Cell-culture laboratories need a benchtop CO2 incubator. Their staff load dishes and flasks, leave them for days, and look at them often. Looking must not spill the chamber's atmosphere. Cultures dry out and catch infections easily, so the air must stay humid while walls and viewing surfaces stay dry. Between runs the empty chamber is sterilised by dry heat, without anyone taking out the sensors. The cabinet stands on an ordinary bench, is lifted there by hand, and is opened many times a day, often with one hand full. It must be lockable.

It connects to a 230 V, 10 A socket and to a CO2 line at 1 bar through a hose of 6 mm bore. It offers RJ45 and USB-A data sockets and an alarm contact.

| Need | Target or limit |
|---|---|
| Yearly volume | 2,500 |
| Chamber volume | at least 150 litres |
| Outside, with handle, key and rear fittings, without hoses and plugs | at most 770 wide, 900 deep, 960 mm high |
| Empty mass | at most 120 kg |
| Shelves | three, on at least five levels, 8 kg on each |
| Culture conditions | 37 °C, CO2 adjustable from 1 to 15 %, humidity at least 90 % |
| Sterilising | 180 °C dry heat |
| Water supply in the chamber | at least 1.5 litres |
| Door opening | at least 120° |
| Hand force to unlatch or latch | at most 50 N |
| Misuse of the handle | 150 N at the grip, at either end of its travel |
| Misuse of the open door | 150 N down on its free edge, without damage or tipping |
| Overheating | protection independent of the controller |
| Electrical safety | IEC 61010-1 |

## Design

## What 37 °C wet and 180 °C dry ask of one box

Two states set the design. In culture the air is nearly saturated, so the coldest surface collects the water. I have to choose that surface. In sterilising, everything that touches the chamber must bear 180 °C, while the housing, electrics and hands stay outside.

The mechanical cases are 8 kg on each shelf (I size for 100 N), 150 N at the grip, and 150 N on the open door's edge.

## Five choices that fix the layout

| Question | Chosen | Alternative | Why it loses |
|---|---|---|---|
| Even heat | Air jacket, heated from outside | Water jacket | The same gap holds about 40 litres. That takes the cabinet to about 140 kg, and water boils far below 180 °C |
| Air movement | Still air, five warm walls | Fan in the chamber | It blows over open dishes and puts a rotor into the 180 °C space |
| Looking in | Glass door behind an insulated door | Window in the outer door | It replaces the door's wool with panes that are hot to touch when sterilising |
| Latching | Bar with two strikers, 750 mm apart | One latch at mid-height | The door's corners would lie 425 mm above and below it, held by sheet stiffness alone |
| Chamber | Two drawn halves, welded | One deep draw | It needs a blank about 1.6 m square, wider than our shop cuts |

The chamber is 560 × 600 × 505 mm. Each side wall takes (680 − 560)/2 = 60 mm: 21 mm of air, the jacket, a heater mat, wool and housing. The air gap is 30 mm above and 15.5 mm behind. Electrics and gas parts sit behind a partition at the back, outside the wool.

## Heat in, and little heat out

The mats give 780 W round the jacket, 220 W on its back, 100 W round the mouth and 280 W in the door. That is 1,380 W, or 6.0 A at 230 V. Holding 180 °C in a 22 °C room through 31.5 mm of wool takes about 0.055 × 2.1 m² × 158 / 0.0315 = 580 W, so there is power left to heat up.

The mouth is the worst heat bridge. The chamber's flange therefore stands off the front frame on six 6 mm steatite spacers, and the frame is stainless, which conducts about a third as well as mild steel. The mouth and door mats have their own relay, so that gasket and glass can be kept above the dew point.

An electronic safety thermostat with its own probe and a 210 °C cut-out both lie in the feed to the two relays. A dial on the front frame, behind the outer door, sets the thermostat's limit by hand: 39 °C for culture, 195 °C for sterilising. It is wired only to the thermostat, as a limit set over the controller's data line wouldn't be independent, and it sits in front, as the back may stand against a wall. A broken lead gives the lower limit.

## One cold spot, under the water

The pan is 380 × 260 mm inside, with a 130 mm basin in its middle. At 25 mm depth it holds (98,000 − 13,600) × 25 = 2.1 litres. A fan draws room air along a closed duct to a spot under the basin and out again. Excess vapour condenses there instead of on the walls. A silicone collar parts this air from the jacket, and wool lies between duct and jacket. The pan sits in a sunk seat, so it can't drift off the spot.

## Carrying the shelves and the chamber

Seven ribs on each side give six levels 70 mm apart, with the top rib as a guard. Taking only the two 15 × 1 mm rims of a shelf, 100 N gives 100 × 557/8 ÷ (2 × 15²/6) = 93 MPa, well under the yield of stainless 304. The shelf's sides reach up to the next rib, so it can't tip when pulled out.

The chamber's back lies on a folded rest over a cross beam and is free to expand. Only its front is screwed.

## Latch and hinges

The lever turns 90° and a crank of 12 mm radius lifts the bar 2 × 12 × sin 45° = 17 mm. On the way back down, its tapered keyholes ride under the strikers' cones and draw the door in. For 140 N at the bar, the grip at 120 mm needs 140 × 12/120 = 14 N, plus a few newtons of friction from the disc spring that holds the lever.

150 N at the grip makes 18 Nm. The crank stops on the lock channel 22 mm from the axis, with 18,000/22 = 820 N on 4 × 6 mm, or 34 MPa. Lever, bar and guides all sit on this channel, so the liner comes off while the door hangs.

The outer hinge axis lies in line with the cabinet's side, which allows 180°. The door weighs about 17 kg. With 150 N on its edge, each hinge sees (167 × 340 + 150 × 680)/766 = 207 N sideways. The hinge leaf's neck is 12 × 3 mm, 8 mm from the axis: 207 × 8/18 = 92 MPa. If one hinge takes all 317 N of vertical load, 317 × 8/72 = 35 MPa comes on top, and its 6.5 mm offset from the neck adds about 70 MPa of twist. S355 bears that.

## Materials and processes at 2,500 a year

| Pieces | Material | Process | What it asks |
|---|---|---|---|
| Housing, door skin | Steel DC01, 1 to 1.5 mm | Laser, round edges, brake, spot weld, powder coat | Laps for the electrodes |
| Front frame, beam | Stainless 304, 1.5 mm | The same | Holes clear of bends |
| Jacket, partition, rear sheets | Galvanised DX51D, 1 mm | Laser or turret punch, round the rear sheets' edges, brake | Few hole sizes |
| Chamber halves | Stainless 304, 1 mm | Deep draw, pierce, weld, polish, passivate | 60 mm corners, drafted ribs |
| Shelves | Stainless 304 | Punch, fold, polish | Plain margins |
| Door liner | Stainless 430 (magnetic) | Draw | Generous radii |
| Bar, crank, hinge leaves | S355; crank 42CrMo4 | Laser; leaves curled | Play at cut holes |
| Spindle, bushes, studs, sensor tube | 42CrMo4, brass, 304 | Turn | Chamfers, short drills |
| Strikers, hinge pins | 23MnB4, 304 | Cold head | Small heads |
| Lever; corner panel; knob, keeper | PA6-GF30; PC-ABS; PPS-GF40 | Injection mould | Even walls, draft |
| Feet; collar, pads | EPDM; silicone | Compression mould | Round corners |

The main bought parts are the glass, gaskets, wool, mats, screen, lock, fan, electrical units and gas fittings. The infrared CO2 probe reads 0 to 20 % and bears 180 °C, so it stays in place.

## Building it from the core outward

1. Weld and coat the housing; fit feet, conduit, limit dial and floor wool.
2. Build the jacket with its duct, mats and collar. Slide in the welded chamber and lower it onto the collar.
3. Wrap this core in wool, push it in from behind and screw it to the frame.
4. Fit partition, electrics and gas parts; close the back.
5. Fit nozzle, pan, shelves, glass door and strikers.
6. Build the outer door, hang it, and wire it with the liner off.

## Check against the brief

| Target | Verdict |
|---|---|
| 2,500 a year | Processes chosen for it; not costed |
| 150 litres | Met: about 165 after corners and ribs |
| 770 × 900 × 960 mm | Met: 691 × 813 × 870, over hinges, screw heads, key and gas inlet |
| 120 kg | Met on estimate: specified at 95 kg, the pieces sum to about 103; to be weighed. Four people are to lift it on two webbing straps that come in the box but aren't in the model yet, as its lower edges, 20 mm above the bench, offer no safe hold. The straps pass under the base, close to the front and back feet and between them, and slip out once it stands. Without shelves and pan it weighs about 96 kg, centred by estimate 165 mm behind the front strap and 245 mm ahead of the back one. That puts about 29 kg on each of the two people in front and 19 kg on each behind; each strap is rated for 250 kg. The 29 kg exceeds ISO 11228-1's reference mass of 25 kg for one person, so lifting by hand is missed as yet: a third strap with two more people has to be added, and the shares worked out |
| Shelves | Met: three, six levels, 93 MPa at 100 N |
| 37 °C, CO2, humidity, dry surfaces | To be tested, as is the glass door's seal while the outer door stands open |
| 180 °C | Power suffices by the sum above. The gas elbow is rated at 150 °C and relies on a cooler outer end of its port tube, whose temperature has to be worked out; to be tested |
| 1.5 litres of water | Met: 2.1 |
| Doors 120° | Met: outer 180°, glass 170° |
| Lockable | Met: the key's cam blocks the lever against its fixed bush |
| 50 N at the lever | About 17 N by calculation, which leaves the other hand free; to be tested. Wear of latch, hinges and door leads over many openings a day isn't shown, and needs an endurance test |
| 150 N at the grip | The stop holds by calculation; the rest of the path is to be tested |
| 150 N on the open door | Hinge leaves hold. With both doors at 90°, 150 N × 0.72 m + 167 N × 0.38 m = 171 Nm tips the cabinet over its front feet. Without door, shelves and pan it weighs about 78 kg, centred by estimate 0.28 m behind those feet, and holds with 78 × 9.81 × 0.28 = 214 Nm. Tipping margin is about 1.25; to be tested |
| Independent protection | Met by layout: the 210 °C cut-out and the safety thermostat need nothing from the controller. The thermostat has its own probe, relay and hand-set dial, and its data line only reports. The dial adds a step before and after each sterilising run. Left at 195 °C it wouldn't guard cultures, so the screen reads the limit and starts no culture until the dial is back; to be tested |
| IEC 61010-1 | Missed as yet: when sterilising, the outer edges can burn, as said below. Earth studs on the main sheets; the rest to be tested |
| Mains, gas, data, alarm | Met: 10 A inlet, hose tail, RJ45, USB-A, two-pole alarm socket |

Weak spots, which I accept unless a change is named:

- The margin against dew is small: by estimate about 0.2 degrees at the coldest part of the gasket and half a degree at the glass rim. That is too little to count on, so it stays open: the mouth's extra insulation must raise it, and the margin has to be worked out again with it.
- When sterilising, the frame's and door's outer edges may reach 65 to 70 °C. That can burn: the mouth and the door liner's rim need more insulation, its thickness to be worked out and the edges measured. It may cost some depth.
- The door's wool is 25 mm, but only 12 mm behind the USB socket, and absent over the lock channel. How hot the skin gets at both when sterilising must be worked out before release.
- The mats wrapped round the jacket can be renewed only with the core drawn out.
- An empty gas cylinder shows only as a CO2 alarm.
- Like plugs on the control board can be swapped among themselves. That upsets control, so leads are labelled and each channel is tested.
- The keeper's mould has a steep shut-off, and the galvanised rear sheets keep bare cut edges; both need watching in production. Hands touch the outer sheets' edges in handling and cleaning, and laser and punch leave them sharp. A brushing machine therefore rounds them to about 0.3 mm before bending, and so before coating.

The model below still lacks the extra insulation and the lifting straps. I won't release it until both are in.

design.py (build123d, millimetres) builds the pieces and their assembly, and ends with product, the parts list, where each made piece names the folder of its shop programs. Its other words: bodies: what moves as one, the first standing still; joins: how the copies of a body hold; joints: a tree, each at 0 in the pose drawn; after: joints that move first; holds_by: the pair that keeps a setting, or hand, or load; loose: taken away before the rest moves; stops: copies that meet at the end of a range; loops: pins that close a linkage; cables: drawn only; order: each copy with the way it comes from, and how far; show: about six seconds of the product at work; comes_out: pulls right out; along: threaded on before the wire is fixed; carries: the load of its use; yearly: how many are made in a year; spec: the ratings, loads, sizes and flows of such a product. Part 1 of 3:

FILE: design.py
from math import cos, radians, sin, tan

from build123d import *


# u and v run right and up from the middle of the door; y runs back from the front frame.
WIDTH, HEIGHT, DOOR_Z = 680, 850, 20
MID = DOOR_Z + HEIGHT / 2
FOOT_D, FOOT_X = 56, 293
HINGE_X, HINGE_VS = WIDTH / 2, (-391, 375)  # lower edges of the long knuckles
LONG_KNUCKLE, SHORT_KNUCKLE, KNUCKLE_GAP, KNUCKLE_D = 30, 12, 2, 16
PANEL_AT, PANEL_LEG, PANEL_TOP_LEG, PANEL_H, PANEL_LEAN = (-338.5, 423.5), 327, 293, 32, 1
SCREEN_AT, SCREEN, LAMP_AT = (88, -81), (117, 88), (29.5, -147.5)
FLAP, FLAP_UP = (73, 20), 12  # USB flap, and how far up the slope its middle lies
LEVER_U, LEVER_L, HUB_D, TIP_W, LOCK_DROP = -313, 141, 32, 26, 12.5
NECK_H, LEVER_H = 34, 50

# Sheet gauges and housing
THIN, SHEET, PLATE, STRAP, LEAF_T, NUT_T, BLOCK = 0.8, 1, 1.5, 2, 3, 5, 6
DEPTH, LAP, FOOT_YS = 649, 16, (35, 550)
INNER_W, INNER_H = WIDTH - 2 * SHEET, HEIGHT - 2 * (SHEET + PLATE)
BASE_Z = DOOR_Z + SHEET
FEET = [(x, y) for x in (-FOOT_X, FOOT_X) for y in FOOT_YS]
PUNCH_ROOM = 25  # beside the brake's punch
PILOT, CLEAR, CLINCH = 2.7, 4.5, 5.4  # holes for sheet-metal screws and M4 clinch nuts
SLIP = 1.5  # play of the partition in the housing; its deep flanges spring out to their screws

# Chamber, shelves and pan
CHAMBER_W, CHAMBER_H, CHAMBER_D, CHAMBER_R, CHAMBER_V = 560, 600, 505, 60, 45
SPACER, RIM_T, SEAL_WEB, ROOT_GAP = 6, 2, 14, 0.16  # the frame stays SPACER ahead of the rim and SEAL_WEB outside the mouth
MOUTH_Y = PLATE + SPACER + RIM_T
BACK_Y, MIDDLE_Y = MOUTH_Y + CHAMBER_D, MOUTH_Y + CHAMBER_D / 2
RIM_SCREWS = [(u, v) for v in (-322, 322) for u in (-180, 0, 180)]
RIB_L, RIB_W, RIB_H, RIB_DRAFT, RIB_PITCH, RIBS = 390, 26, 9, 20, 70, 7  # six levels, and a guard over the top one
SHELF_D, SHELF_RIM, SHELF_SIDE, SHELF_PLAY, SHELF_Y, SHELF_RIBS = 453, 15, 43, 1.5, MOUTH_Y + 1, (-2, 0, 2)
SHELF_STOP = (120, BACK_Y - SHELF_Y - SHELF_D - 0.5)  # width and reach of the tongue that meets the back wall
SHELF_HOLE, SHELF_PITCH, SHELF_GRID = 12, 26, (20, 16)
SHELF_LIFT = RIB_W / 2 - (SHELF_PLAY + 2 * SHEET) * tan(radians(RIB_DRAFT)) + 2 * SHEET * (1 / cos(radians(RIB_DRAFT)) - 1)
PAN, BASIN_D, BASIN_H, BASIN_R = (380, 260, 30, 35), 130, 28, 5  # pan: width, length, corner, depth
SEAT_H, SEAT_ROOM = 6, 4  # the pan's seat in the floor: its depth, and how far its top edge lies outside the pan
PORT_V, PORT_D, PORT_BORE, SENSOR_PORT_D, SENSOR_BORE = CHAMBER_V + 220, 14, 9, 30, 25
LEAD_L, LEAD_ANGLE, LEAD_R = 3, 20, 0.5  # lead-in of the sensor's port
LEAD_D = SENSOR_BORE + 2 * LEAD_L * tan(radians(LEAD_ANGLE))
GAS_U, VENT_U, SENSOR_U, PROBE_US = -190, -130, 50, (150, 195)  # one probe for the controller, one for the safety thermostat
PORT_US = (GAS_U, VENT_U, *PROBE_US)
PORTS = [(u, PORT_D) for u in PORT_US] + [(SENSOR_U, SENSOR_PORT_D)]
PORT_THREAD, PORT_TAP, NOZZLE_D, NOZZLE_L, NOZZLE_STUB, NOZZLE_COLLAR = 10, 11, 10, 36, 9, (16, 3)
JET_D, FEED, THROAT, OUTLET, SIDE_HOLE = 2, (5, 0), (4, 5.5), (7, 20), (3, 8.5)  # diameter and z of each drill's tip or axis

# Air jacket, heaters, duct and wool
JACKET_W, JACKET_H, JACKET_Y, WOOL = 606, 664, 532, 33
JACKET_FLOOR, FLOOR_GAP = CHAMBER_V - JACKET_H / 2, (JACKET_H - CHAMBER_H) / 2 - 2 * SHEET
BEAM_Y, BEAM_H, REST_W, SEAM_NOTCH = 445, INNER_H / 2 + JACKET_FLOOR, 240, (30, 3)
MAT_T, MOUTH_BAND, WRAP_YS, REAR_MAT, REAR_MAT_V = 1.5, (11, 36), (38, 440), (520, 510), -20
PATCH, JACKET_PROBE_AT, STEM_AT, STEM_D, STEM_L = (25, 20, 5), (180, -140), (200, JACKET_FLOOR + JACKET_H - 7), 6, 300
DUCT_W, DUCT_H, DUCT_Y, DUCT_DROP, DUCT_LAP, HANGER_YS, COLLAR_D = 140, 66, 180, 30, 12, (335, 405), 120
DUCT_L, DUCT_V, DUCT_SLOT = DEPTH - SHEET - DUCT_Y, JACKET_FLOOR - DUCT_DROP - DUCT_H, DUCT_W + 2 * LAP + 4
FAN_AT, FAN_PITCH, FAN_WIRE_Y = (-DUCT_W / 4, DUCT_V + DUCT_H / 2), 50, 602

# Service space behind the partition
WALL_Y, LIP = 574, 20
PORT_Y = WALL_Y + 4  # the ports stand proud, so that their fittings seal on them
PORT_L, SENSOR_L = PORT_Y - BACK_Y, WALL_Y - BACK_Y
SIDE_SCREWS, SIDE_SCREW_Y = (-350, 0, 350), 620
STRIP_V, REAR_U = -315, 330
REAR_SCREWS = [(u, v) for u in (-REAR_U, REAR_U) for v in (-290, 50, 390)] + [(0, 413)]
STRIP_SCREWS = [(u, v) for u in (-REAR_U, REAR_U) for v in (-340, -400)]
COVER, COVER_SCREWS = (200, 180, 20), [(SENSOR_U + u, PORT_V) for u in (-109, 109)]
TUBE_D, TUBE_L, GAS_Z, SOCKET_V = 6, 190, 16, -370
VALVE_V, FILTER_V = PORT_V - TUBE_L - 20, PORT_V - 2 * TUBE_L - 44
MAINS_U, SWITCH_U, NETWORK_U, ALARM_U = 230, 170, -280, -230
RJ45, USB_A = ((11.9, 8.4), (16, 14), 28, 24), ((12.5, 5.12), (15, 7.5), 30, 13)  # panel sockets: mouth, cut-out, pitch of the M3 screws and depth
UNITS = {  # place, size, number of terminals and pitch of the two fixing holes
    "supply": ((90, -200), (99, 82, 30), 5, 90), "terminals": ((250, -220), (60, 20, 18), 3, 72),
    "relay": ((130, -70), (58, 45, 26), 4, 47.6), "door relay": ((250, -70), (58, 45, 26), 4, 47.6),
    "cut-out": (STEM_AT, (40, 40, 35), 2, 52), "thermostat": ((160, 80), (90, 60, 45), 7, 102),
    "sensor": ((SENSOR_U, PORT_V), (60, 70, 88), 1, 72), "valve": ((GAS_U, VALVE_V), (26, 50, 50), 2, 38)}
UNIT_SCREWS = [(u + s * pitch / 2, v) for (u, v), _, _, pitch in UNITS.values() for s in (-1, 1)]
FAN_SCREWS = [(FAN_AT[0] + a * FAN_PITCH / 2, FAN_AT[1] + b * FAN_PITCH / 2) for a in (-1, 1) for b in (-1, 1)]
BOARD_AT, BOARD, BOARD_Z = (-70, -60), (160, 100, 1.6), 10
BOARD_HOLES = [(a * 74, b * 44) for a in (-1, 1) for b in (-1, 1)]
PLUGS = {  # first pin and JST series of each connector on the board: VH brings 24 V in, XH gives it out, PH carries signals only
    "supply": (-56, -40, "VH"), "relay": (-36, -40, "XH"), "door relay": (-16, -40, "XH"), "fan": (4, -40, "XH"), "valve": (24, -40, "XH"), "alarm": (48, -40, "PH"),
    "jacket probe": (-56, 40, "PH"), "probe": (-34, 40, "PH"), "door probe": (-18, 40, "PH"), "door switch": (-2, 40, "PH"),
    "screen": (16, 40, "XH"), "thermostat": (34, 40, "PH"), "sensor": (52, 40, "XH")}
PLUG_PITCH = {"VH": 3.96, "XH": 2.5, "PH": 2}
HARNESS_AT, REED_AT, JACKET_WIRE_AT, GROMMET_HOLE, TAB_L = (275, -380), (-285, -385), (290, -140), 25, 10
DIAL_AT = (-235, -380)  # sets the safety thermostat's limit by hand, on the front frame
CONDUIT_D, CONDUIT_L, CONDUIT_HOLE, SLACK_R, SLACK_Y = 21, 250, 28, 33, 340
EARTH_D, EARTH_AT = 4, {"Partition": (290, -290), "Front frame": (235, -405), "Jacket": (280, JACKET_WIRE_AT[1]), "Connector strip": (280, -350),
                        "Rear panel": (270, -260), "Door liner": (170, -385), "Door skin": (230, -HEIGHT / 2)}

# Inside of the outer door
GAP, DOOR_D, NARROW_LIP, HINGE_LIP, TAPE = 16, 49, 10, 24, (14, 2)
DOOR_Y, HINGE_Y, LINER_Y = -GAP - DOOR_D, -GAP / 2, TAPE[1] + SHEET - GAP
DISH = (CHAMBER_W + 68, CHAMBER_H + 68, CHAMBER_R + 34, 23)  # width, height, corner, depth
DISH_Y = LINER_Y - DISH[3] - SHEET
LINER_SCREWS = [(u, v) for u in (-250, 0, 250) for v in (-415, 415)] + [(u, v) for u in (-333.5, 333.5) for v in (-280, 0, 280)]
DOOR_PROBE_AT, CONNECTOR_AT, CONNECTOR = (150, -200), (190, -340), (70, 20, 18)
CONNECTOR_HOLES = [(s * 29, 0) for s in (-1, 1)]
CONNECTOR_SCREWS = [(CONNECTOR_AT[0] + u, CONNECTOR_AT[1]) for u, v in CONNECTOR_HOLES]
LEAF_HOLE_X, LEAF_PITCH, LEAF_L, PIN_D, BUSH_L = 14, 16, 22, 8, 12
FRAME_LEAF_VS = [v - KNUCKLE_GAP - SHORT_KNUCKLE for v in HINGE_VS]
LEAF_HOLES = [LONG_KNUCKLE / 2 + s * LEAF_PITCH / 2 for s in (-1, 1)]
DOOR_LEAF_SCREWS = [(HINGE_X - LEAF_HOLE_X, v + k) for v in HINGE_VS for k in LEAF_HOLES]
FRAME_LEAF_SCREWS = [(HINGE_X - LEAF_HOLE_X, v + k) for v in FRAME_LEAF_VS for k in LEAF_HOLES]
WALL, PANEL_BOSSES, PANEL_CABLE = 3, [(56, -20), (250, -24), (56, -215)], (190, -24)
SCREEN_T, SCREEN_BOSSES = 8, [(SCREEN_AT[0] + a * 69, SCREEN_AT[1] + b * 30) for a in (-1, 1) for b in (-1, 1)]

# Lock
SPINDLE_D, SPINDLE_AF, JOURNAL_L, SHANK_D, SPINDLE_GROOVE, SPINDLE_TAP = 10, 7, 33, 9.5, (8, 3, 24), 11  # groove: diameter, width, place
BUSH_D, BUSH_H, BUSH_THREAD, NOTCH_D, LOCK_D, LOCK_L, LOCK_SEAT, LOCK_RIB = 20, 9.5, 16, 12, 12, 22, 8, 3
CAM_Z, CAM_ROOM, RETAINER_Z = 3, 11.8, LEVER_H - LOCK_L + 2
CRANK_Z, CRANK_R, CRANK_PIN, CRANK_BACK, CRANK_REACH, SWING = -12.7, 12, 6, 11, 26, 90
DISC_SPRING, DISC_H = (20, 10.2, 0.5, 1.15), 0.85  # DIN 2093 C 20: outside, bore, thickness, free height; its height as fitted
CHANNEL_W, CHANNEL_L, CHANNEL_T = 48, 810, 4
CHANNEL_Y = DOOR_Y + SHEET + CHANNEL_T
PIN_U, STROKE, PIN_SEAT = CRANK_R * cos(radians(SWING / 2)), 2 * CRANK_R * sin(radians(SWING / 2)), CRANK_PIN - 0.03
BAR_Y, BAR_W, GUIDE_L, GUIDE_W, GUIDE_PITCH = -39, 25, 54, 32, 32
STRIKER_VS, STRIKER_D, STRIKER_HEAD, STRIKER_SEAT, STRIKER_TAIL, STRIKER_THREAD, DRAW_IN = (-375, 375), 8, 17, 13, 12, 26, 4
GUIDE_SCREWS = [(LEVER_U, v + s * GUIDE_PITCH / 2) for v in STRIKER_VS for s in (-1, 1)]

# Glass door
GLASS_LAP, GLASS_T, GLASS_Y, GLASS_HOLE, PAD_T = 16, 5, -8, 13, 1.5
STRAP_Y = GLASS_Y - GLASS_T - PAD_T
PIVOT_X, PIVOT_BORE, STRAP_H, STUD_U = 304, 6.3, 40, 264
PIVOT_Y, STRAP_VS, BRACKET_H = STRAP_Y + PIVOT_BORE / 2, (CHAMBER_V - 190, CHAMBER_V + 190), STRAP_H + 1 + 2 * STRAP
STUDS = [(STUD_U, v) for v in STRAP_VS] + [(-STUD_U, CHAMBER_V)]
STUD_D, STUD_HEAD, STUD_TAP, KNOB_T, KNOB_FLANGE, BOLT_W, MAGNET_FLOOR = 10, (22, 6), 8.5, 4, 2, 12, 6.5
STUD_L, KNOB_JOURNAL, WINGS, LIP_TRAVEL = GLASS_T + 2 * PAD_T, KNOB_T + 0.5, 64, 4
BRACKET_PITCH, KEEPER_T, KEEPER_HOLES = 20, 4.4, (-19, -31)
BRACKET_SCREWS = [(PIVOT_X, v + s * BRACKET_PITCH / 2) for v in STRAP_VS for s in (-1, 1)]
KEEPER_SCREWS = [(-PIVOT_X, CHAMBER_V + v) for v in KEEPER_HOLES]

UP, DOWN = (Align.CENTER, Align.CENTER, Align.MIN), (Align.CENTER, Align.CENTER, Align.MAX)


def front(u, v, y):
    """A place whose z points out of the front."""
    return Pos(u, y, MID + v) * Rot(90, 0, 0)


def rear(u, v, y):
    """A place whose z points out of the back."""
    return front(u, v, y) * Rot(0, 180, 0)


def side(s, u, v, y):
    """A place whose z points out of the right (s = 1) or left (s = -1) side."""
    return Plane((s * u, y, MID + v), x_dir=(0, 1, 0), z_dir=(s, 0, 0)).location


def holes(d, places, z=0, depth=5):
    """The tool that makes holes of one size about the level z."""
    return [Pos(*place, z) * Solid.make_cylinder(d / 2, 2 * depth, Plane.XY.offset(-depth)) for place in places]


def turned(*profile):
    """A round piece from its (diameter, z) outline."""
    with BuildPart() as part:
        with BuildSketch(Plane.XZ):
            with BuildLine():
                Polyline([(d / 2, z) for d, z in profile], close=True)
            make_face()
        revolve(axis=Axis.Z)
    return part.part


def stepped(z, *steps, bore=0):
    """A round piece from z upward, in steps of (diameter, length)."""
    profile = [(bore, z)]
    for d, length in steps:
        profile += [(d, z), (d, z := z + length)]
    return turned(*profile, (bore, z))


def folded(points, t, length):
    """Sheet folded along a middle line in x and z, to an inner radius of t; it runs from y = 0 to -length."""
    with BuildPart() as part:
        with BuildSketch(Plane.XZ):
            with BuildLine():
                FilletPolyline(points, radius=1.5 * t)
            trace(line_width=t)
        extrude(amount=length, dir=(0, -1, 0))
    return part.part


def tray(w, h, t, flanges, short=0):
    """A pan whose flanges hang below z = 0: {side's angle: (height, lip)}. A lip turns in, or out if negative; on the ends it stops short of the corners."""
    edge = {0: w / 2, 90: h / 2, 180: w / 2, 270: h / 2}
    flat = {a: edge[a] - 2 * t * (a in flanges) for a in edge}
    with BuildPart() as part:
        with Locations((-flat[180], -flat[270], -t)):
            Box(flat[0] + flat[180], flat[90] + flat[270], t, align=Align.MIN)
        for a, (height, lip) in flanges.items():
            x, left, right, back = edge[a] - t / 2, flat[(a + 90) % 360], flat[(a - 90) % 360], short * (a % 180 > 0)
            root = [(flat[a] - t, -t / 2), (x, -t / 2)]
            add(Rot(0, 0, a) * Pos(0, left) * folded([*root, (x, -height + 2 * t * bool(lip))], t, left + right))
            if lip:
                add(Rot(0, 0, a) * Pos(0, left - back) * folded([(x, -3 * t), (x, t / 2 - height), (edge[a] - lip, t / 2 - height)], t, left + right - 2 * back))
    return part.part


def dish(w, h, corner, depth, t, grow):
    """The inside (grow = 0) or outside (grow = t) of a drawn dish, standing on a plate."""
    with BuildPart() as part:
        with Locations((0, 0, grow)):
            Box(w + 400, h + 400, 45, align=DOWN)
        with BuildSketch(Plane.XY.offset(grow)):
            RectangleRounded(w + 2 * grow, h + 2 * grow, corner + grow)
        extrude(amount=depth)
        fillet(part.edges().group_by(Axis.Z)[-1], 5 * t + grow)
        fillet(part.faces().filter_by(Plane.XY).sort_by(Axis.Z)[1].inner_wires()[0].edges(), 4 * t - grow)
    return part.part


# ---- Housing

def make_side():
    # Laps at top and bottom, and screws for the partition
    with BuildPart() as part:
        add(tray(DEPTH, HEIGHT, SHEET, {90: (LAP, 0), 270: (LAP, 0)}))
        add(holes(CLEAR, [(SIDE_SCREW_Y - DEPTH / 2, v) for v in SIDE_SCREWS]), mode=Mode.SUBTRACT)
    return part.part


def make_top():
    # Lies under the sides' laps
    with BuildPart() as part:
        Box(INNER_W - 2 * SHEET, DEPTH, PLATE, align=DOWN)
    return part.part


def make_base():
    # Takes M6 clinch nuts for the feet
    with BuildPart() as part:
        add(make_top())
        add(holes(8.7, [(x, y - DEPTH / 2) for x, y in FEET]), mode=Mode.SUBTRACT)
    return part.part


def make_front_frame():
    # Carries the chamber, both doors and the strikers; stainless, which leads little heat out to the housing
    with BuildPart() as part:
        add(tray(INNER_W, INNER_H, PLATE, {a: (LAP, 0) for a in (0, 90, 180, 270)}))
        with BuildSketch(Pos(0, CHAMBER_V)):
            RectangleRounded(CHAMBER_W + 2 * SEAL_WEB, CHAMBER_H + 2 * SEAL_WEB, CHAMBER_R + SEAL_WEB)
        extrude(amount=-PLATE, mode=Mode.SUBTRACT)
        for d, places in ((5.5, [(u, CHAMBER_V + v) for u, v in RIM_SCREWS] + FRAME_LEAF_SCREWS), (CLINCH, BRACKET_SCREWS + KEEPER_SCREWS),
                          (9, [(LEVER_U, v) for v in STRIKER_VS]), (CONDUIT_HOLE, [HARNESS_AT]), (8.5, [REED_AT]), (12.5, [DIAL_AT]), (EARTH_D, [EARTH_AT["Front frame"]])):
            add(holes(d, places), mode=Mode.SUBTRACT)
    return part.part


def make_nut_plate():
    # Backs a hinge leaf; tapped M5
    with BuildPart() as part:
        with BuildSketch(Pos(0, LONG_KNUCKLE / 2)):
            RectangleRounded(14, LONG_KNUCKLE + 2, 2)
        extrude(amount=-NUT_T)
        add(holes(5, [(0, v) for v in LEAF_HOLES]), mode=Mode.SUBTRACT)
    return part.part


def make_striker_plate():
    # Spreads a striker's pull to the frame's edge; tapped M8
    with BuildPart() as part:
        with BuildSketch():
            with Locations((-7, 0)):
                RectangleRounded(30, 70, 3)
            Circle(STRIKER_D / 2, mode=Mode.SUBTRACT)
        extrude(amount=-STRIKER_D)
    return part.part


def make_beam():
    # Spans the base under the chamber's back, and bridges the duct
    with BuildPart() as part:
        add(Pos(0, -BEAM_H / 2) * tray(INNER_W - 8, BEAM_H, PLATE, {270: (LIP, 0)}))
        with BuildSketch():
            RectangleRounded(DUCT_SLOT, 2 * (DUCT_DROP + DUCT_H) + 4, 8)
        extrude(amount=-PLATE, mode=Mode.SUBTRACT)
        add(holes(GROMMET_HOLE, [(u, v - JACKET_FLOOR) for u, v in (HARNESS_AT, REED_AT)]), mode=Mode.SUBTRACT)
    return part.part


def make_chamber_rest():
    # Stands in the jacket over the beam, and carries the chamber's floor; a notch clears the chamber's weld seam
    with BuildPart() as part:
        add(tray(REST_W, FLOOR_GAP, PLATE, {270: (LIP, 0)}))
        with BuildSketch(Pos(0, FLOOR_GAP / 2)):
            RectangleRounded(SEAM_NOTCH[0], 2 * SEAM_NOTCH[1], 2)
        extrude(amount=-PLATE, mode=Mode.SUBTRACT)
    return part.part


FOOT_BOLT = Pos(0, 0, 12) * Rot(180, 0, 0)


def make_foot():
    with BuildPart() as part:
        Cylinder(FOOT_D / 2, BASE_Z, align=UP)
        fillet(part.edges().group_by(Axis.Z)[0], 4)
        add(turned((24, 10), (40, 10), (42, BASE_Z), (22, BASE_Z)), mode=Mode.SUBTRACT)  # cored out round its bolt
        add(FOOT_BOLT * make_foot_bolt(), mode=Mode.SUBTRACT)
    return part.part

# ---- Chamber

def chamber_form(s, grow):
    """The inside (grow = 0) or outside (grow = SHEET) of the left (s = -1) or right half of the chamber: x runs back from the mouth, z out from the seam."""
    wall, spare = CHAMBER_W / 2 + grow, 200
    narrow = 2 * grow * tan(radians(45 - RIB_DRAFT / 2))
    with BuildPart() as part:
        with Locations((-spare, 0, -wall + CHAMBER_R)):
            Box(spare + CHAMBER_D + grow, CHAMBER_H + 2 * grow, 2 * wall - CHAMBER_R, align=(Align.MIN, Align.CENTER, Align.MIN))
        fillet([e for e in part.edges() if e.center().Z > 0 and e.center().X > 0], CHAMBER_R + grow)
        with BuildSketch(Plane((RIB_L / 2 + 35, 0, wall), x_dir=(1, 0, 0), z_dir=(0, 0, -1))):
            with GridLocations(0, RIB_PITCH, 1, RIBS):
                SlotOverall(RIB_L - narrow, RIB_W - narrow)
        extrude(amount=RIB_H, taper=RIB_DRAFT, mode=Mode.SUBTRACT)
        fillet(part.edges().filter_by_position(Axis.Z, wall - RIB_H - 0.1, wall - RIB_H + 0.1), 5 - grow)
        fillet([e for rib in part.faces().sort_by(Axis.Z)[-1].inner_wires() for e in rib.edges()], 3 + grow)
        floor = Plane((CHAMBER_D / 2, -s * (CHAMBER_H / 2 + grow), 0), x_dir=(1, 0, 0), z_dir=(0, -s, 0))
        with BuildSketch(floor):
            RectangleRounded(PAN[1] + 2 * SEAT_ROOM + narrow, PAN[0] + 2 * SEAT_ROOM + narrow, PAN[2] + SEAT_ROOM + narrow / 2)
        extrude(amount=SEAT_H, taper=RIB_DRAFT)
        bottom, around = part.faces().filter_by(Plane.XZ).sort_by(Axis.Y, reverse=s < 0)[:2]
        root = around.inner_wires()[0].edges()
        fillet(bottom.edges(), 4 + grow)
        fillet(root, 4 - grow)
        split(bisect_by=Plane.XY.offset(-20))
    return part.part


def chamber_ports(s):
    return [((CHAMBER_D, s * (PORT_V - CHAMBER_V), s * u), d) for u, d in PORTS if s * u > 0]


def make_chamber_half(s):
    # Shelf ribs, ports, and a sunk seat that keeps the pan over the cold spot
    # Two drawn halves, welded, polished flush and passivated, as the blank for a seamless chamber (1600 square) is wider than the shop cuts
    with BuildPart() as part:
        add(chamber_form(s, SHEET))
        add(chamber_form(s, 0), mode=Mode.SUBTRACT)
        with Locations((0, 0, ROOT_GAP / 2)):
            Box(2 * CHAMBER_D, 2 * CHAMBER_H, CHAMBER_W, align=(Align.MIN, Align.CENTER, Align.MIN), mode=Mode.INTERSECT)
        for at, d in chamber_ports(s):
            with Locations(Location(at, (0, 90, 0))):
                Hole(d / 2, 5)
    return part.part


def make_chamber_rim():
    # The chamber's front flange
    with BuildPart() as part:
        with BuildSketch():
            RectangleRounded(JACKET_W, JACKET_H, 10)
            RectangleRounded(CHAMBER_W, CHAMBER_H, CHAMBER_R, mode=Mode.SUBTRACT)
        extrude(amount=-RIM_T)
        add(holes(5.5, RIM_SCREWS), mode=Mode.SUBTRACT)
    return part.part


def make_port_tube():
    # Tapped M10 x 1 at both ends for fittings
    with BuildPart() as part:
        add(stepped(0, (PORT_D, PORT_L), bore=PORT_BORE))
        for z in (0, PORT_L):
            add(holes(PORT_THREAD, [(0, 0)], z, PORT_TAP), mode=Mode.SUBTRACT)
    return part.part


def make_sensor_tube():
    # Reamed after welding; a lead-in with rounded edges (ISO 3601-2) takes the sensor's O-ring into its bore; both ends are alike, so that it can't be welded in backwards
    with BuildPart() as part:
        add(stepped(0, (SENSOR_PORT_D, SENSOR_L), bore=SENSOR_BORE))
        with Locations(Pos(0, 0, SENSOR_L), Rot(180, 0, 0)):
            Cone(SENSOR_BORE / 2, LEAD_D / 2, LEAD_L, align=DOWN, mode=Mode.SUBTRACT)
        fillet(part.faces().filter_by(GeomType.CONE).edges().filter_by(GeomType.CIRCLE), LEAD_R)
    return part.part


def make_nozzle():
    # The jet draws chamber air in through the cross hole
    collar_d, collar_h = NOZZLE_COLLAR
    with BuildPart() as part:
        add(stepped(-NOZZLE_STUB, (PORT_THREAD, NOZZLE_STUB), (collar_d, collar_h), (NOZZLE_D, NOZZLE_L - collar_h), bore=JET_D))
        chamfer(part.edges().filter_by(GeomType.CIRCLE).group_by(Axis.Z)[0].sort_by(SortBy.RADIUS)[-1], 0.7)
        for (d, z), mouth, cone in ((FEED, -NOZZLE_STUB, -0.3), (THROAT, NOZZLE_L, 0.3), (OUTLET, NOZZLE_L, 0.3)):
            add(turned((0, z), (d, z + cone * d), (d, mouth), (0, mouth)), mode=Mode.SUBTRACT)
        with Locations(Location((0, 0, SIDE_HOLE[1]), (0, 90, 0))):
            Hole(SIDE_HOLE[0] / 2)
    return part.part


def make_shelf():
    # Perforated tray, drawn upside down; its sides reach up to the next rib, so that it can't tip when pulled out; a tongue stops it on the back wall
    width, (tongue, reach) = CHAMBER_W - 2 * SHELF_PLAY, SHELF_STOP
    with BuildPart() as part:
        add(tray(width, SHELF_D, SHEET, {0: (SHELF_SIDE, 0), 90: (SHELF_RIM, 0), 180: (SHELF_SIDE, 0), 270: (SHELF_RIM, -reach)}, short=(width - tongue) / 2 - 2 * SHEET))
        with GridLocations(SHELF_PITCH, SHELF_PITCH, *SHELF_GRID):
            Hole(SHELF_HOLE / 2, 5)
    return part.part


def make_water_pan():
    # Holds 2 litres round the basin; drawn upside down
    w, h, corner, depth = PAN
    with BuildPart() as part:
        with BuildSketch():
            RectangleRounded(w + 20, h + 20, corner + 10)
        extrude(amount=depth + THIN)
        add(dish(*PAN, THIN, THIN), mode=Mode.INTERSECT)
        add(dish(*PAN, THIN, 0), mode=Mode.SUBTRACT)
    return part.part


def make_basin():
    # Stands in the pan over the cold spot, and collects the excess vapour
    with BuildPart() as part:
        with Locations((0, 0, -THIN)):
            Cylinder(BASIN_D / 2 + THIN, BASIN_H + THIN, align=UP)
        fillet(part.edges().group_by(Axis.Z)[0], BASIN_R + THIN)
        offset(amount=-THIN, openings=part.faces().sort_by(Axis.Z)[-1])
    return part.part


# ---- Air jacket and cold spot

def rear_passages(play):
    """(diameter, places) of the holes for the ports and the cut-out's stem."""
    return [(d + play, [(u, PORT_V)]) for u, d in PORTS] + [(STEM_D + play, [STEM_AT])]


def make_jacket():
    # Back and sides of the air jacket, seen from behind
    with BuildPart() as part:
        add(tray(JACKET_W, JACKET_H - 2 * SHEET, SHEET, {a: (JACKET_Y - MOUTH_Y, 0) for a in (0, 180)}))
        for d, places in (*rear_passages(3), (EARTH_D, [EARTH_AT["Jacket"]])):
            add(holes(d, [(-u, v - CHAMBER_V) for u, v in places]), mode=Mode.SUBTRACT)
    return part.part


def make_jacket_top():
    # Its front flange takes the nuts that hold the chamber; y runs from the mouth
    length, flange = JACKET_Y - MOUTH_Y - 2 * SHEET, (JACKET_H - CHAMBER_H) / 2 - SEAT_H - 4
    with BuildPart() as part:
        add(Pos(0, length / 2) * tray(JACKET_W - 2 * SHEET, length, SHEET, {0: (LAP, 0), 180: (LAP, 0), 270: (flange, 0)}))
        with Locations([Location((u, 0, v - JACKET_H / 2), (90, 0, 0)) for u, v in RIM_SCREWS if v > 0]):
            Hole(CLINCH / 2, 2)
    return part.part


def make_jacket_floor():
    # A window takes the cold spot's collar
    with BuildPart() as part:
        add(make_jacket_top())
        add(holes(COLLAR_D, [(0, MIDDLE_Y - MOUTH_Y)]), mode=Mode.SUBTRACT)
    return part.part


ALONG = (Align.CENTER, Align.MIN, Align.MAX)


def make_duct():
    # Leads room air from one grille to the cold spot and back to another; only two hangers touch the jacket. Drawn upside down, y as in the cabinet
    wall, (near, far) = DUCT_H + DUCT_LAP, HANGER_YS
    with BuildPart() as part:
        add(Pos(0, DUCT_Y + DUCT_L / 2) * tray(DUCT_W, DUCT_L, THIN, {0: (DUCT_H + DUCT_DROP, 2 - LAP), 180: (DUCT_H + DUCT_DROP, 2 - LAP), 270: (wall, 0)}))
        with Locations((0, near - DEPTH, -wall), (0, far, -wall)):
            Box(2 * DUCT_W, DEPTH, DUCT_DROP, align=ALONG, mode=Mode.SUBTRACT)
        with Locations(Location((DUCT_W / 2, FAN_WIRE_Y, -DUCT_H / 2), (0, 90, 0))):
            Hole(GROMMET_HOLE / 2, 2)
    return part.part


def make_duct_lid():
    # Roofs the duct under a layer of wool, so that only the spot in the collar is cooled
    with BuildPart() as part:
        add(Pos(0, DUCT_Y + (DUCT_L + THIN) / 2) * tray(DUCT_W - 2 * THIN, DUCT_L - THIN, THIN, {a: (DUCT_LAP, 0) for a in (0, 180)}))
        add(holes(COLLAR_D, [(0, MIDDLE_Y)]), mode=Mode.SUBTRACT)
    return part.part


def make_divider():
    # Parts the duct's two ways; its tongue rises into the collar, so that the air has to cross under the cold spot
    wall, tongue = DUCT_H - THIN - 0.5, COLLAR_D - 12
    with BuildPart() as part:
        add(Pos(0, DUCT_Y + DUCT_L / 2 + 1) * tray(LAP, DUCT_L - 2, THIN, {0: (wall + DUCT_DROP + 5, 0)}))
        with Locations((0, MIDDLE_Y - tongue / 2 - DEPTH, -wall), (0, MIDDLE_Y + tongue / 2, -wall)):
            Box(2 * LAP, DEPTH, DUCT_H, align=ALONG, mode=Mode.SUBTRACT)
        with Locations((0, MIDDLE_Y, 3 - wall)), GridLocations(0, tongue + 8, 1, 2):
            Box(2 * LAP, 8, DUCT_H, align=DOWN, mode=Mode.SUBTRACT)
    return part.part


COLLAR_H, COLLAR_TAIL = FLOOR_GAP - SEAT_H + 1.2, -DUCT_DROP - 3
COLLAR_BORE = [(COLLAR_D - 6, COLLAR_TAIL), (COLLAR_D - 6, COLLAR_H - 7.5), (COLLAR_D - 18, COLLAR_H)]


def make_collar():
    # Parts the cold spot from the jacket's air; it sticks in both the jacket's floor and the duct's lid, and the chamber presses its lip down by 1.2
    return turned(*COLLAR_BORE, (COLLAR_D - 15, COLLAR_H), (COLLAR_D + 1, COLLAR_H - 7.5), (COLLAR_D + 2, 3), (COLLAR_D + 8, 3), (COLLAR_D + 8, 0), (COLLAR_D, 0), (COLLAR_D, COLLAR_TAIL))


# ---- Back

def make_partition():
    # Closes the insulation and carries the electrics
    depth = DEPTH - WALL_Y + SHEET
    with BuildPart() as part:
        add(tray(INNER_W - SLIP, INNER_H - SLIP, SHEET, {a: (depth, LIP) for a in (0, 90, 180, 270)}, short=depth + PUNCH_ROOM))
        standoffs = [(BOARD_AT[0] - x, BOARD_AT[1] + y) for x, y in BOARD_HOLES]
        for d, places in (*rear_passages(3), (PILOT, UNIT_SCREWS), (4.2, standoffs), (EARTH_D, [EARTH_AT["Partition"]]),
                          (GROMMET_HOLE, [HARNESS_AT, REED_AT, JACKET_WIRE_AT])):
            add(holes(d, places), mode=Mode.SUBTRACT)
        with Locations((0, DUCT_V - 1.5)):
            Box(DUCT_W + 3, DUCT_H + DUCT_LAP + 3, SHEET, align=ALONG, mode=Mode.SUBTRACT)
        add(holes(PILOT, REAR_SCREWS + STRIP_SCREWS, -depth), mode=Mode.SUBTRACT)
        with Locations([Location((0, v, WALL_Y - SHEET - SIDE_SCREW_Y), (0, 90, 0)) for v in SIDE_SCREWS]):
            Hole(PILOT / 2)
    return part.part


def make_rear_panel():
    # Top vents, a window for the CO2 sensor, and holes for the chamber's vent and the cut-out's reset button
    with BuildPart() as part:
        with BuildSketch():
            with Locations((0, STRIP_V)):
                Rectangle(WIDTH, HEIGHT / 2 - STRIP_V, align=(Align.CENTER, Align.MIN))
            with Locations((SENSOR_U, PORT_V)):
                Rectangle(COVER[0] - 20, COVER[1] - 80, mode=Mode.SUBTRACT)
            with Locations([(u, 320) for u in (-283, -205, 205, 283)]), GridLocations(0, 10, 1, 6):
                SlotOverall(70, 4, mode=Mode.SUBTRACT)
        extrude(amount=-SHEET)
        add(holes(CLEAR, REAR_SCREWS) + holes(PILOT, COVER_SCREWS) + holes(8, [STEM_AT]) + holes(16, [(VENT_U, PORT_V)]) + holes(EARTH_D, [EARTH_AT["Rear panel"]]), mode=Mode.SUBTRACT)
    return part.part


def make_sensor_cover():
    # Raised cover on the rear panel
    w, h, depth = COVER
    with BuildPart() as part:
        add(tray(w, h, SHEET, {0: (depth, -LAP), 180: (depth, -LAP), 90: (depth - 0.5, 0), 270: (depth - 0.5, 0)}))
        add(holes(CLEAR, [(u - SENSOR_U, 0) for u, v in COVER_SCREWS], -depth), mode=Mode.SUBTRACT)
    return part.part


def socket_screws(kind):
    return [(s * kind[2] / 2, 0) for s in (-1, 1)]


def socket_holes(kind):
    """The tool that makes a panel socket's cut-out and screw holes."""
    with BuildPart() as part:
        Box(*kind[1], 10)
        add(holes(3.4, socket_screws(kind)))
    return part.part


def make_connector_strip():
    # Cut-outs for an IEC 60320 C14 inlet, a rocker switch and an RJ45 socket; two grilles for the service space and two for the duct
    with BuildPart() as part:
        with BuildSketch():
            with Locations((0, -HEIGHT / 2)):
                Rectangle(WIDTH, HEIGHT / 2 + STRIP_V - 1, align=(Align.CENTER, Align.MIN))
            for u, size in ((MAINS_U, (27.5, 31.5)), (SWITCH_U, (22, 30))):
                with Locations((u, SOCKET_V)):
                    Rectangle(*size, mode=Mode.SUBTRACT)
            with Locations([(u, SOCKET_V + 5) for u in (-115, 115)]), GridLocations(0, 10, 1, 6):
                SlotOverall(70, 4, mode=Mode.SUBTRACT)
            with Locations(FAN_AT, (-FAN_AT[0], FAN_AT[1])), GridLocations(0, 8, 1, 6):
                SlotOverall(44, 4, mode=Mode.SUBTRACT)
        extrude(amount=-SHEET)
        add(Pos(NETWORK_U, SOCKET_V) * socket_holes(RJ45), mode=Mode.SUBTRACT)
        add(holes(CLEAR, STRIP_SCREWS + FAN_SCREWS) + holes(12.5, [(GAS_U, SOCKET_V), (ALARM_U, SOCKET_V)]) + holes(EARTH_D, [EARTH_AT["Connector strip"]]), mode=Mode.SUBTRACT)
    return part.part


def make_control_board():
    # Reads the probes and drives relays, valve, fan and alarm
    with BuildPart() as part:
        Box(*BOARD, align=UP)
        add(holes(3.2, BOARD_HOLES), mode=Mode.SUBTRACT)
    return part.part


# ---- Outer door

def on_panel(at):
    return PANEL_AT[0] + at[0], PANEL_AT[1] + at[1]


def bush_hole():
    """The hole for the lever's bush; a tab keys into the bush's notch."""
    with BuildPart() as part:
        Cylinder(BUSH_THREAD / 2 + 0.15, 10)
        add(holes(NOTCH_D - 0.3, [(0, -LOCK_DROP)]), mode=Mode.SUBTRACT)
    return part.part


def make_door_skin():
    with BuildPart() as part:
        # Edges and lips
        add(tray(WIDTH, HEIGHT, SHEET, {a: (DOOR_D, lip) for a, lip in {0: HINGE_LIP, 90: LIP, 180: NARROW_LIP, 270: LIP}.items()}, short=DOOR_D + PUNCH_ROOM))
        with Locations((0, 0, -DOOR_D / 2)), GridLocations(WIDTH - SHEET, 0, 2, 1):
            Box(SHEET, HEIGHT - 0.4, DOOR_D - 6 * SHEET)  # ears close the corners
        add([Pos(LEVER_U, 0) * bush_hole(), Pos(PANEL_AT) * USB_PLACE * socket_holes(USB_A)], mode=Mode.SUBTRACT)
        add(holes(CLEAR, map(on_panel, PANEL_BOSSES)) + holes(GROMMET_HOLE, [on_panel(PANEL_CABLE)]), mode=Mode.SUBTRACT)
        add(holes(PILOT, LINER_SCREWS, -DOOR_D) + holes(5.5, DOOR_LEAF_SCREWS, -DOOR_D), mode=Mode.SUBTRACT)
        with Locations(Location((*EARTH_AT["Door skin"], -DOOR_D / 2), (90, 0, 0))):
            Hole(EARTH_D / 2, 2)
    return part.part


def make_lock_plate():
    # A channel that carries the lever and both guides of the bar (tapped M4), so that no latch force goes through the liner; the crank stops on both ends of the notch in one flange
    with BuildPart() as part:
        add(tray(CHANNEL_W, CHANNEL_L, CHANNEL_T, {a: (BLOCK - CRANK_Z, 0) for a in (0, 180)}))
        with Locations((CHANNEL_W / 2, 0, CRANK_Z + SHEET + 0.7)):
            Box(CHANNEL_W, 2 * CRANK_REACH, 2 * BLOCK, align=DOWN, mode=Mode.SUBTRACT)
        add([bush_hole(), *holes(4, [(0, v) for u, v in GUIDE_SCREWS])], mode=Mode.SUBTRACT)
    return part.part


LINER_HOLES = [(CLEAR, LINER_SCREWS + CONNECTOR_SCREWS), (STRIKER_HEAD + 4, [(LEVER_U, v) for v in STRIKER_VS]), (GROMMET_HOLE, [HARNESS_AT]), (EARTH_D, [EARTH_AT["Door liner"]])]
LINER, LINER_NOTCH = (WIDTH - 4 * SHEET, HEIGHT - 4 * SHEET), 70


def liner_outline():
    """Notched round both hinges, so that the liner comes off while the door hangs."""
    with BuildSketch() as sketch:
        Rectangle(*LINER)
        with Locations([(HINGE_X, s * HEIGHT / 2) for s in (-1, 1)]):
            RectangleRounded(2 * LEAF_L + 2, 2 * LINER_NOTCH, 3, mode=Mode.SUBTRACT)
    return sketch.sketch


def make_door_liner():
    # Dished to clear the glass door; magnetic, for the knob's magnet
    with BuildPart() as part:
        extrude(liner_outline(), DISH[3] + SHEET, dir=(0, 0, 1))
        add(Pos(0, CHAMBER_V) * dish(*DISH, SHEET, SHEET), mode=Mode.INTERSECT)
        add(Pos(0, CHAMBER_V) * dish(*DISH, SHEET, 0), mode=Mode.SUBTRACT)
        for d, places in LINER_HOLES:
            add(holes(d, places, depth=1.5), mode=Mode.SUBTRACT)
    return part.part


def knuckle(t, bore, height):
    """A curl of three quarters of a turn about the y axis, which starts under it."""
    with BuildPart() as part:
        with BuildSketch():
            with Locations((bore / 2, 0)):
                Rectangle(t, height, align=Align.MIN)
        revolve(axis=Axis.Y, revolution_arc=270)
    return Rot(0, 180, 0) * part.part


def make_hinge_leaf(height):
    # The plate lies in the gap behind the door
    with BuildPart() as part:
        with BuildSketch(Plane.XY.offset(-KNUCKLE_D / 2)):
            Rectangle(LEAF_L, height, align=(Align.MAX, Align.MIN))
            with Locations((-LEAF_L, 0)):
                Rectangle(LEAF_L - KNUCKLE_D / 2, LONG_KNUCKLE, align=Align.MIN)
        extrude(amount=LEAF_T)
        add(knuckle(LEAF_T, KNUCKLE_D - 2 * LEAF_T, height))
        add(holes(5.5, [(-LEAF_HOLE_X, v) for v in LEAF_HOLES], -KNUCKLE_D / 2), mode=Mode.SUBTRACT)
    return part.part


PIN_L, PIN_HEAD, PIN_GROOVE = 2 * BUSH_L + 1.6, (9.8, 8), (7, 1)


def make_hinge_pin():
    # Its head sinks into the long knuckle; the groove takes a DIN 6799 clip, 0.6 under the short knuckle
    with BuildPart() as part:
        add(stepped(-PIN_L - 3, (PIN_D - 0.1, 3 - PIN_GROOVE[1]), PIN_GROOVE, (PIN_D - 0.1, PIN_L), PIN_HEAD))
        chamfer(part.edges().group_by(Axis.Z)[0], 0.5)
    return part.part


def panel_outline(z, inset):
    """The corner panel's triangle at the height z, on its outside or inset by a wall."""
    rise = z / PANEL_H
    edge, reach = PANEL_LEAN * rise + inset, PANEL_LEG + (PANEL_TOP_LEG - PANEL_LEG) * rise - 1.75 * inset
    with BuildSketch(Plane.XY.offset(z)) as sketch:
        Polygon((edge, -edge), (edge, edge - reach), (reach - edge, -edge), align=None)
        fillet(sketch.vertices().sort_by_distance((0, 0)).first, 12 - edge)
        fillet([v for v in sketch.vertices() if v.X - v.Y > reach / 2], 9.5 - 2.5 * rise - inset)
    return sketch.sketch

def panel_body(inset):
    with BuildPart() as part:
        loft([panel_outline(0, inset), panel_outline(PANEL_H - inset, inset)], ruled=True)
        fillet(part.edges().group_by(Axis.Z)[-1], 1 if inset else 2)
    return part.part


SLOPE = Vector((PANEL_TOP_LEG - PANEL_LEG) / 2, (PANEL_LEG - PANEL_TOP_LEG) / 2, PANEL_H).normalized()
FLAP_FOOT = Vector(198.5, 198.5 - PANEL_LEG)
FLAP_PLANE = Plane(FLAP_FOOT + SLOPE * FLAP_UP, x_dir=(1, 1, 0), z_dir=Vector(1, 1, 0).cross(SLOPE))
# Under the flap, a well leads to the USB socket in the door's skin; two drilled holes take the flap's pegs
USB_PLACE, USB_WELL = Location(FLAP_FOOT, 45) * Pos(0, 8.3), (22, 9)
FLAP_T, PEG_HOLE, PEGS = 1.2, 3.5, [(-28, 0), (28, 0)]


def panel_openings():
    """What the mould's show side forms: the screen's window, the lamp's hole, and the flap's recess with its well."""
    with BuildPart() as part:
        with BuildSketch(Pos(*SCREEN_AT, PANEL_H - WALL)):
            RectangleRounded(*SCREEN, 3)
        extrude(amount=WALL, taper=-10)
        add(holes(3, [LAMP_AT], PANEL_H, WALL))
        floor = Pos(SLOPE * -0.65 * FLAP_T) * FLAP_PLANE.offset(-FLAP_T).location
        for rise, wider in ((0, 0), (7, 0.8)):
            with BuildSketch(Pos(0, 0, rise) * floor):
                RectangleRounded(FLAP[0] + wider, FLAP[1] + wider, 1)
        loft(ruled=True)
    return part.part


def usb_well():
    with BuildPart() as part:
        with BuildSketch(USB_PLACE):
            RectangleRounded(*USB_WELL, 1.5)
        extrude(amount=PANEL_H, taper=-1)
        add(panel_body(WALL), mode=Mode.SUBTRACT)
    return part.part


def panel_bosses():
    # Screw bosses for the door and the screen
    under, bosses = PANEL_H - WALL, []
    for places, length, outside, pilot in ((PANEL_BOSSES, under, 9, 3.4), (SCREEN_BOSSES, SCREEN_T, 7, 2.8)):
        lean = 2 * length * tan(radians(0.6))
        bosses += [Pos(at) * turned((pilot, under - length), (outside - lean, under - length), (outside, under), (pilot - lean, under)) for at in places]
    return bosses


def make_corner_panel():
    with BuildPart() as part:
        add(panel_body(0))
        add(panel_body(WALL), mode=Mode.SUBTRACT)
        add(panel_bosses())
        add([panel_openings(), usb_well(), *(FLAP_PLANE.location * hole for hole in holes(PEG_HOLE, PEGS))], mode=Mode.SUBTRACT)
    return part.part


def make_usb_flap():
    with BuildPart() as part:
        with BuildSketch():
            RectangleRounded(FLAP[0] - 0.6, FLAP[1] - 2.2, 1)
        extrude(amount=-FLAP_T)
        # A barbed stem tethers one end; a tight peg holds the other shut
        add(Pos(*PEGS[0], -FLAP_T) * turned((0, 0), (PEG_HOLE - 0.5, 0), (PEG_HOLE - 0.5, -6), (PEG_HOLE + 1, -6.3), (PEG_HOLE - 1, -8.5), (0, -8.5)))
        add(Pos(*PEGS[1], -FLAP_T) * turned((0, 0), (PEG_HOLE + 0.4, 0), (PEG_HOLE + 0.35, -2.5), (PEG_HOLE - 0.7, -3.5), (0, -3.5)))
    return part.part


def grip_outline(inset):
    """The lever seen from the front: a round hub, then a taper to a round tip."""
    r, tip = HUB_D / 2 - inset, TIP_W / 2 - inset
    with BuildSketch(Plane.XY.offset(NECK_H)) as sketch:
        with BuildLine():
            Polyline((-r, 0), (-r, -LOCK_DROP), (-tip, inset - LEVER_L), (tip, inset - LEVER_L), (r, -LOCK_DROP), (r, 0))
            ThreePointArc((r, 0), (0, r), (-r, 0))
        make_face()
        fillet(sketch.vertices().group_by(Axis.Y)[0], tip - 2)
        fillet([v for v in sketch.vertices() if abs(v.Y + LOCK_DROP) < 0.1], 300 - inset)
    return sketch.sketch


def neck(inset, z0, z1, draft):
    """The lever's neck, round the spindle and the lock."""
    with BuildPart() as part:
        with BuildSketch(Pos(0, -LOCK_DROP / 2, z0)):
            SlotCenterToCenter(LOCK_DROP, HUB_D - 2 * inset, rotation=90)
        extrude(amount=abs(z1 - z0), dir=(0, 0, 1 if z1 > z0 else -1), taper=draft)
    return part.part


def lock_hole():
    """A seat for the lock cylinder, a slot for its rib, and a drafted clearance behind."""
    seat = LEVER_H - LOCK_SEAT
    bore = turned((0, RETAINER_Z), (LOCK_D - 0.55, RETAINER_Z), (LOCK_D - 0.3, seat), (LOCK_D, seat), (LOCK_D, LEVER_H), (0, LEVER_H))
    return Pos(0, -LOCK_DROP) * (bore + Pos(0, -LOCK_D / 2, LEVER_H) * Box(2.1, 1.7, LOCK_RIB, align=DOWN))


def cam_room():
    """The bore that backs the lock's cam, a groove that ends in the retainer's ledge, and room for the bush."""
    with BuildPart() as part:
        with BuildSketch(Pos(0, -LOCK_DROP)):
            Circle(CAM_ROOM / 2)
            Rectangle(4, LOCK_D / 2 + 0.9, align=(Align.CENTER, Align.MAX))
        extrude(amount=RETAINER_Z, taper=0.52)
        add(turned((0, 0), (BUSH_D + 1, 0), (BUSH_D + 0.8, BUSH_H), (0, BUSH_H)))
    return part.part


def make_lever():
    under = LEVER_H - WALL
    with BuildPart() as part:
        extrude(grip_outline(0), LEVER_H - NECK_H, dir=(0, 0, 1), taper=2)
        fillet(part.edges().group_by(Axis.Z)[-1], 4)
        # Hollow from behind, with a boss for the spindle and a ribbed sleeve for the lock
        with BuildPart(mode=Mode.SUBTRACT) as channel:
            extrude(grip_outline(WALL), under - NECK_H, dir=(0, 0, 1), taper=2)
            fillet(channel.edges().group_by(Axis.Z)[-1], 1.5)
            add(neck(0.2, NECK_H, under, -1), mode=Mode.SUBTRACT)
        add(neck(0.2, NECK_H, 1, 0.6))
        add(neck(WALL, 1, under, 0.8), mode=Mode.SUBTRACT)
        add(turned((0, BUSH_H), (15, BUSH_H), (15.8, under), (0, under)))
        with BuildSketch(Pos(0, -LOCK_DROP, 1)):
            Circle(LOCK_D / 2 + 2.4)
            with PolarLocations(HUB_D / 4 + 2, 3, 180, 180, endpoint=True):
                Rectangle(8, 2)
        extrude(amount=under - 1, taper=-0.6)
        add([lock_hole(), cam_room(), spindle_blank()], mode=Mode.SUBTRACT)
    return part.part


SPINDLE_ENDS = CRANK_Z - BLOCK + 0.2, LEVER_H - WALL


def spindle_blank():
    (low, high), d, (groove_d, groove_w, groove_z) = SPINDLE_ENDS, SPINDLE_D - 0.06, SPINDLE_GROOVE
    return stepped(low, (d, JOURNAL_L), (SHANK_D, groove_z - low - JOURNAL_L), (groove_d, groove_w), (SHANK_D, high - groove_z - groove_w))


def tapped_hole(d, core, depth):
    """A blind tapped hole from z = 0 downward, with the drilled length under it."""
    return turned((0, 0), (d, 0), (d, -depth), (core, -depth), (core, -depth - 2), (0, -depth - 2 - 0.3 * core))


def make_spindle():
    # Knurled and grooved where the lever is moulded over it; two flats drive the crank
    with BuildPart() as part:
        add(spindle_blank())
        with Locations((0, 0, CRANK_Z)), GridLocations(SPINDLE_AF + 4, 0, 2, 1):
            Box(4, SPINDLE_D, BLOCK, align=DOWN, mode=Mode.SUBTRACT)
        add(Pos(0, 0, SPINDLE_ENDS[0]) * Rot(180, 0, 0) * tapped_hole(5, 4.2, SPINDLE_TAP), mode=Mode.SUBTRACT)
    return part.part


BUSH_TAIL = -CRANK_Z - DISC_H


def make_lever_bush():
    # Thread M16 x 1; the notch takes the lock's cam and the door's tab
    with BuildPart() as part:
        add(stepped(-BUSH_TAIL, (BUSH_THREAD, BUSH_TAIL), (BUSH_D, BUSH_H), bore=SPINDLE_D))
        chamfer(part.edges().group_by(Axis.Z)[0].sort_by(SortBy.RADIUS)[-1], 0.7)
        add(holes(NOTCH_D, [(0, -LOCK_DROP)], depth=20), mode=Mode.SUBTRACT)
    return part.part


def make_crank():
    # Its pin swings 45 degrees each side of level; its two far edges are the lever's stops
    with BuildPart() as part:
        with BuildSketch() as plan:
            with Locations((-CRANK_BACK, -CRANK_REACH)):
                Rectangle(CRANK_BACK + CRANK_REACH, CRANK_BACK + CRANK_REACH, align=Align.MIN)
            tip, *corners = plan.vertices().sort_by_distance((CRANK_REACH, -CRANK_REACH))
            fillet(corners, 8)
            fillet(plan.vertices().sort_by_distance(tip).first, 2)
            with BuildSketch(mode=Mode.SUBTRACT):
                Circle(SPINDLE_D / 2 + 0.1)
                Rectangle(SPINDLE_AF + 0.2, 2 * SPINDLE_D, mode=Mode.INTERSECT)
        extrude(amount=-BLOCK)
        add(holes(PIN_SEAT, [(PIN_U, -STROKE / 2)], depth=BLOCK), mode=Mode.SUBTRACT)
    return part.part


def make_locking_bar():
    # A slot takes the crank's pin; each keyhole tapers over most of the stroke, and then closes under the striker's seat; a hole passes a guide's screw
    outer = STRIKER_VS[1] + GUIDE_L / 2 + 3
    wide, narrow, taper = STRIKER_HEAD / 2 + 1, STRIKER_D / 2 + 0.6, radians(12)
    flank = [(wide * cos(taper), wide * sin(taper) - STROKE), (STRIKER_SEAT / 2, -3.5), (narrow, -1.5)]
    with BuildPart() as part:
        with BuildSketch():
            with Locations((0, -STROKE / 2)):
                RectangleRounded(BAR_W, 2 * outer + STROKE, 3)
                RectangleRounded(CRANK_R + 10, 40, 5, align=(Align.MIN, Align.CENTER))
            with Locations(((PIN_U + CRANK_R) / 2, -STROKE / 2)):
                SlotCenterToCenter(CRANK_R - PIN_U + 2, CRANK_PIN + 0.4, mode=Mode.SUBTRACT)
            with Locations([(0, v) for v in STRIKER_VS]):
                with Locations((0, -STROKE)):
                    Circle(wide, mode=Mode.SUBTRACT)
                with Locations((0, GUIDE_PITCH / 2)):
                    Circle(4.25, mode=Mode.SUBTRACT)
                Polygon(*flank, *[(-u, v) for u, v in flank[::-1]], align=None, mode=Mode.SUBTRACT)
                SlotCenterToCenter(3, 2 * narrow, rotation=90, mode=Mode.SUBTRACT)
        extrude(amount=LEAF_T)
    return part.part


def make_bar_guide():
    # Screwed into the lock's channel; the bar slides through both legs and bears on them
    slot = BAR_Y - CHANNEL_Y
    with BuildPart() as part:
        add(tray(GUIDE_W, GUIDE_L, STRAP, {a: (slot + 5, 0) for a in (90, 270)}))
        with Locations((0, 0, -slot)):
            Box(BAR_W + 0.6, 2 * GUIDE_L, LEAF_T + 0.5, align=UP, mode=Mode.SUBTRACT)
        add(holes(CLEAR, [(0, s * GUIDE_PITCH / 2) for s in (-1, 1)]), mode=Mode.SUBTRACT)
    return part.part


STRIKER_Z, STRIKER_SOCKET = LEAF_T - BAR_Y, (5, 3.5)
STRIKER = [(STRIKER_D - 1.8, -STRIKER_TAIL), (STRIKER_D, 0.9 - STRIKER_TAIL), (STRIKER_D, STRIKER_Z), (STRIKER_SEAT, STRIKER_Z),
           (STRIKER_HEAD, STRIKER_Z + DRAW_IN), (STRIKER_HEAD, STRIKER_Z + DRAW_IN + 0.8), (STRIKER_HEAD - 4.5, STRIKER_Z + DRAW_IN + 3.3)]
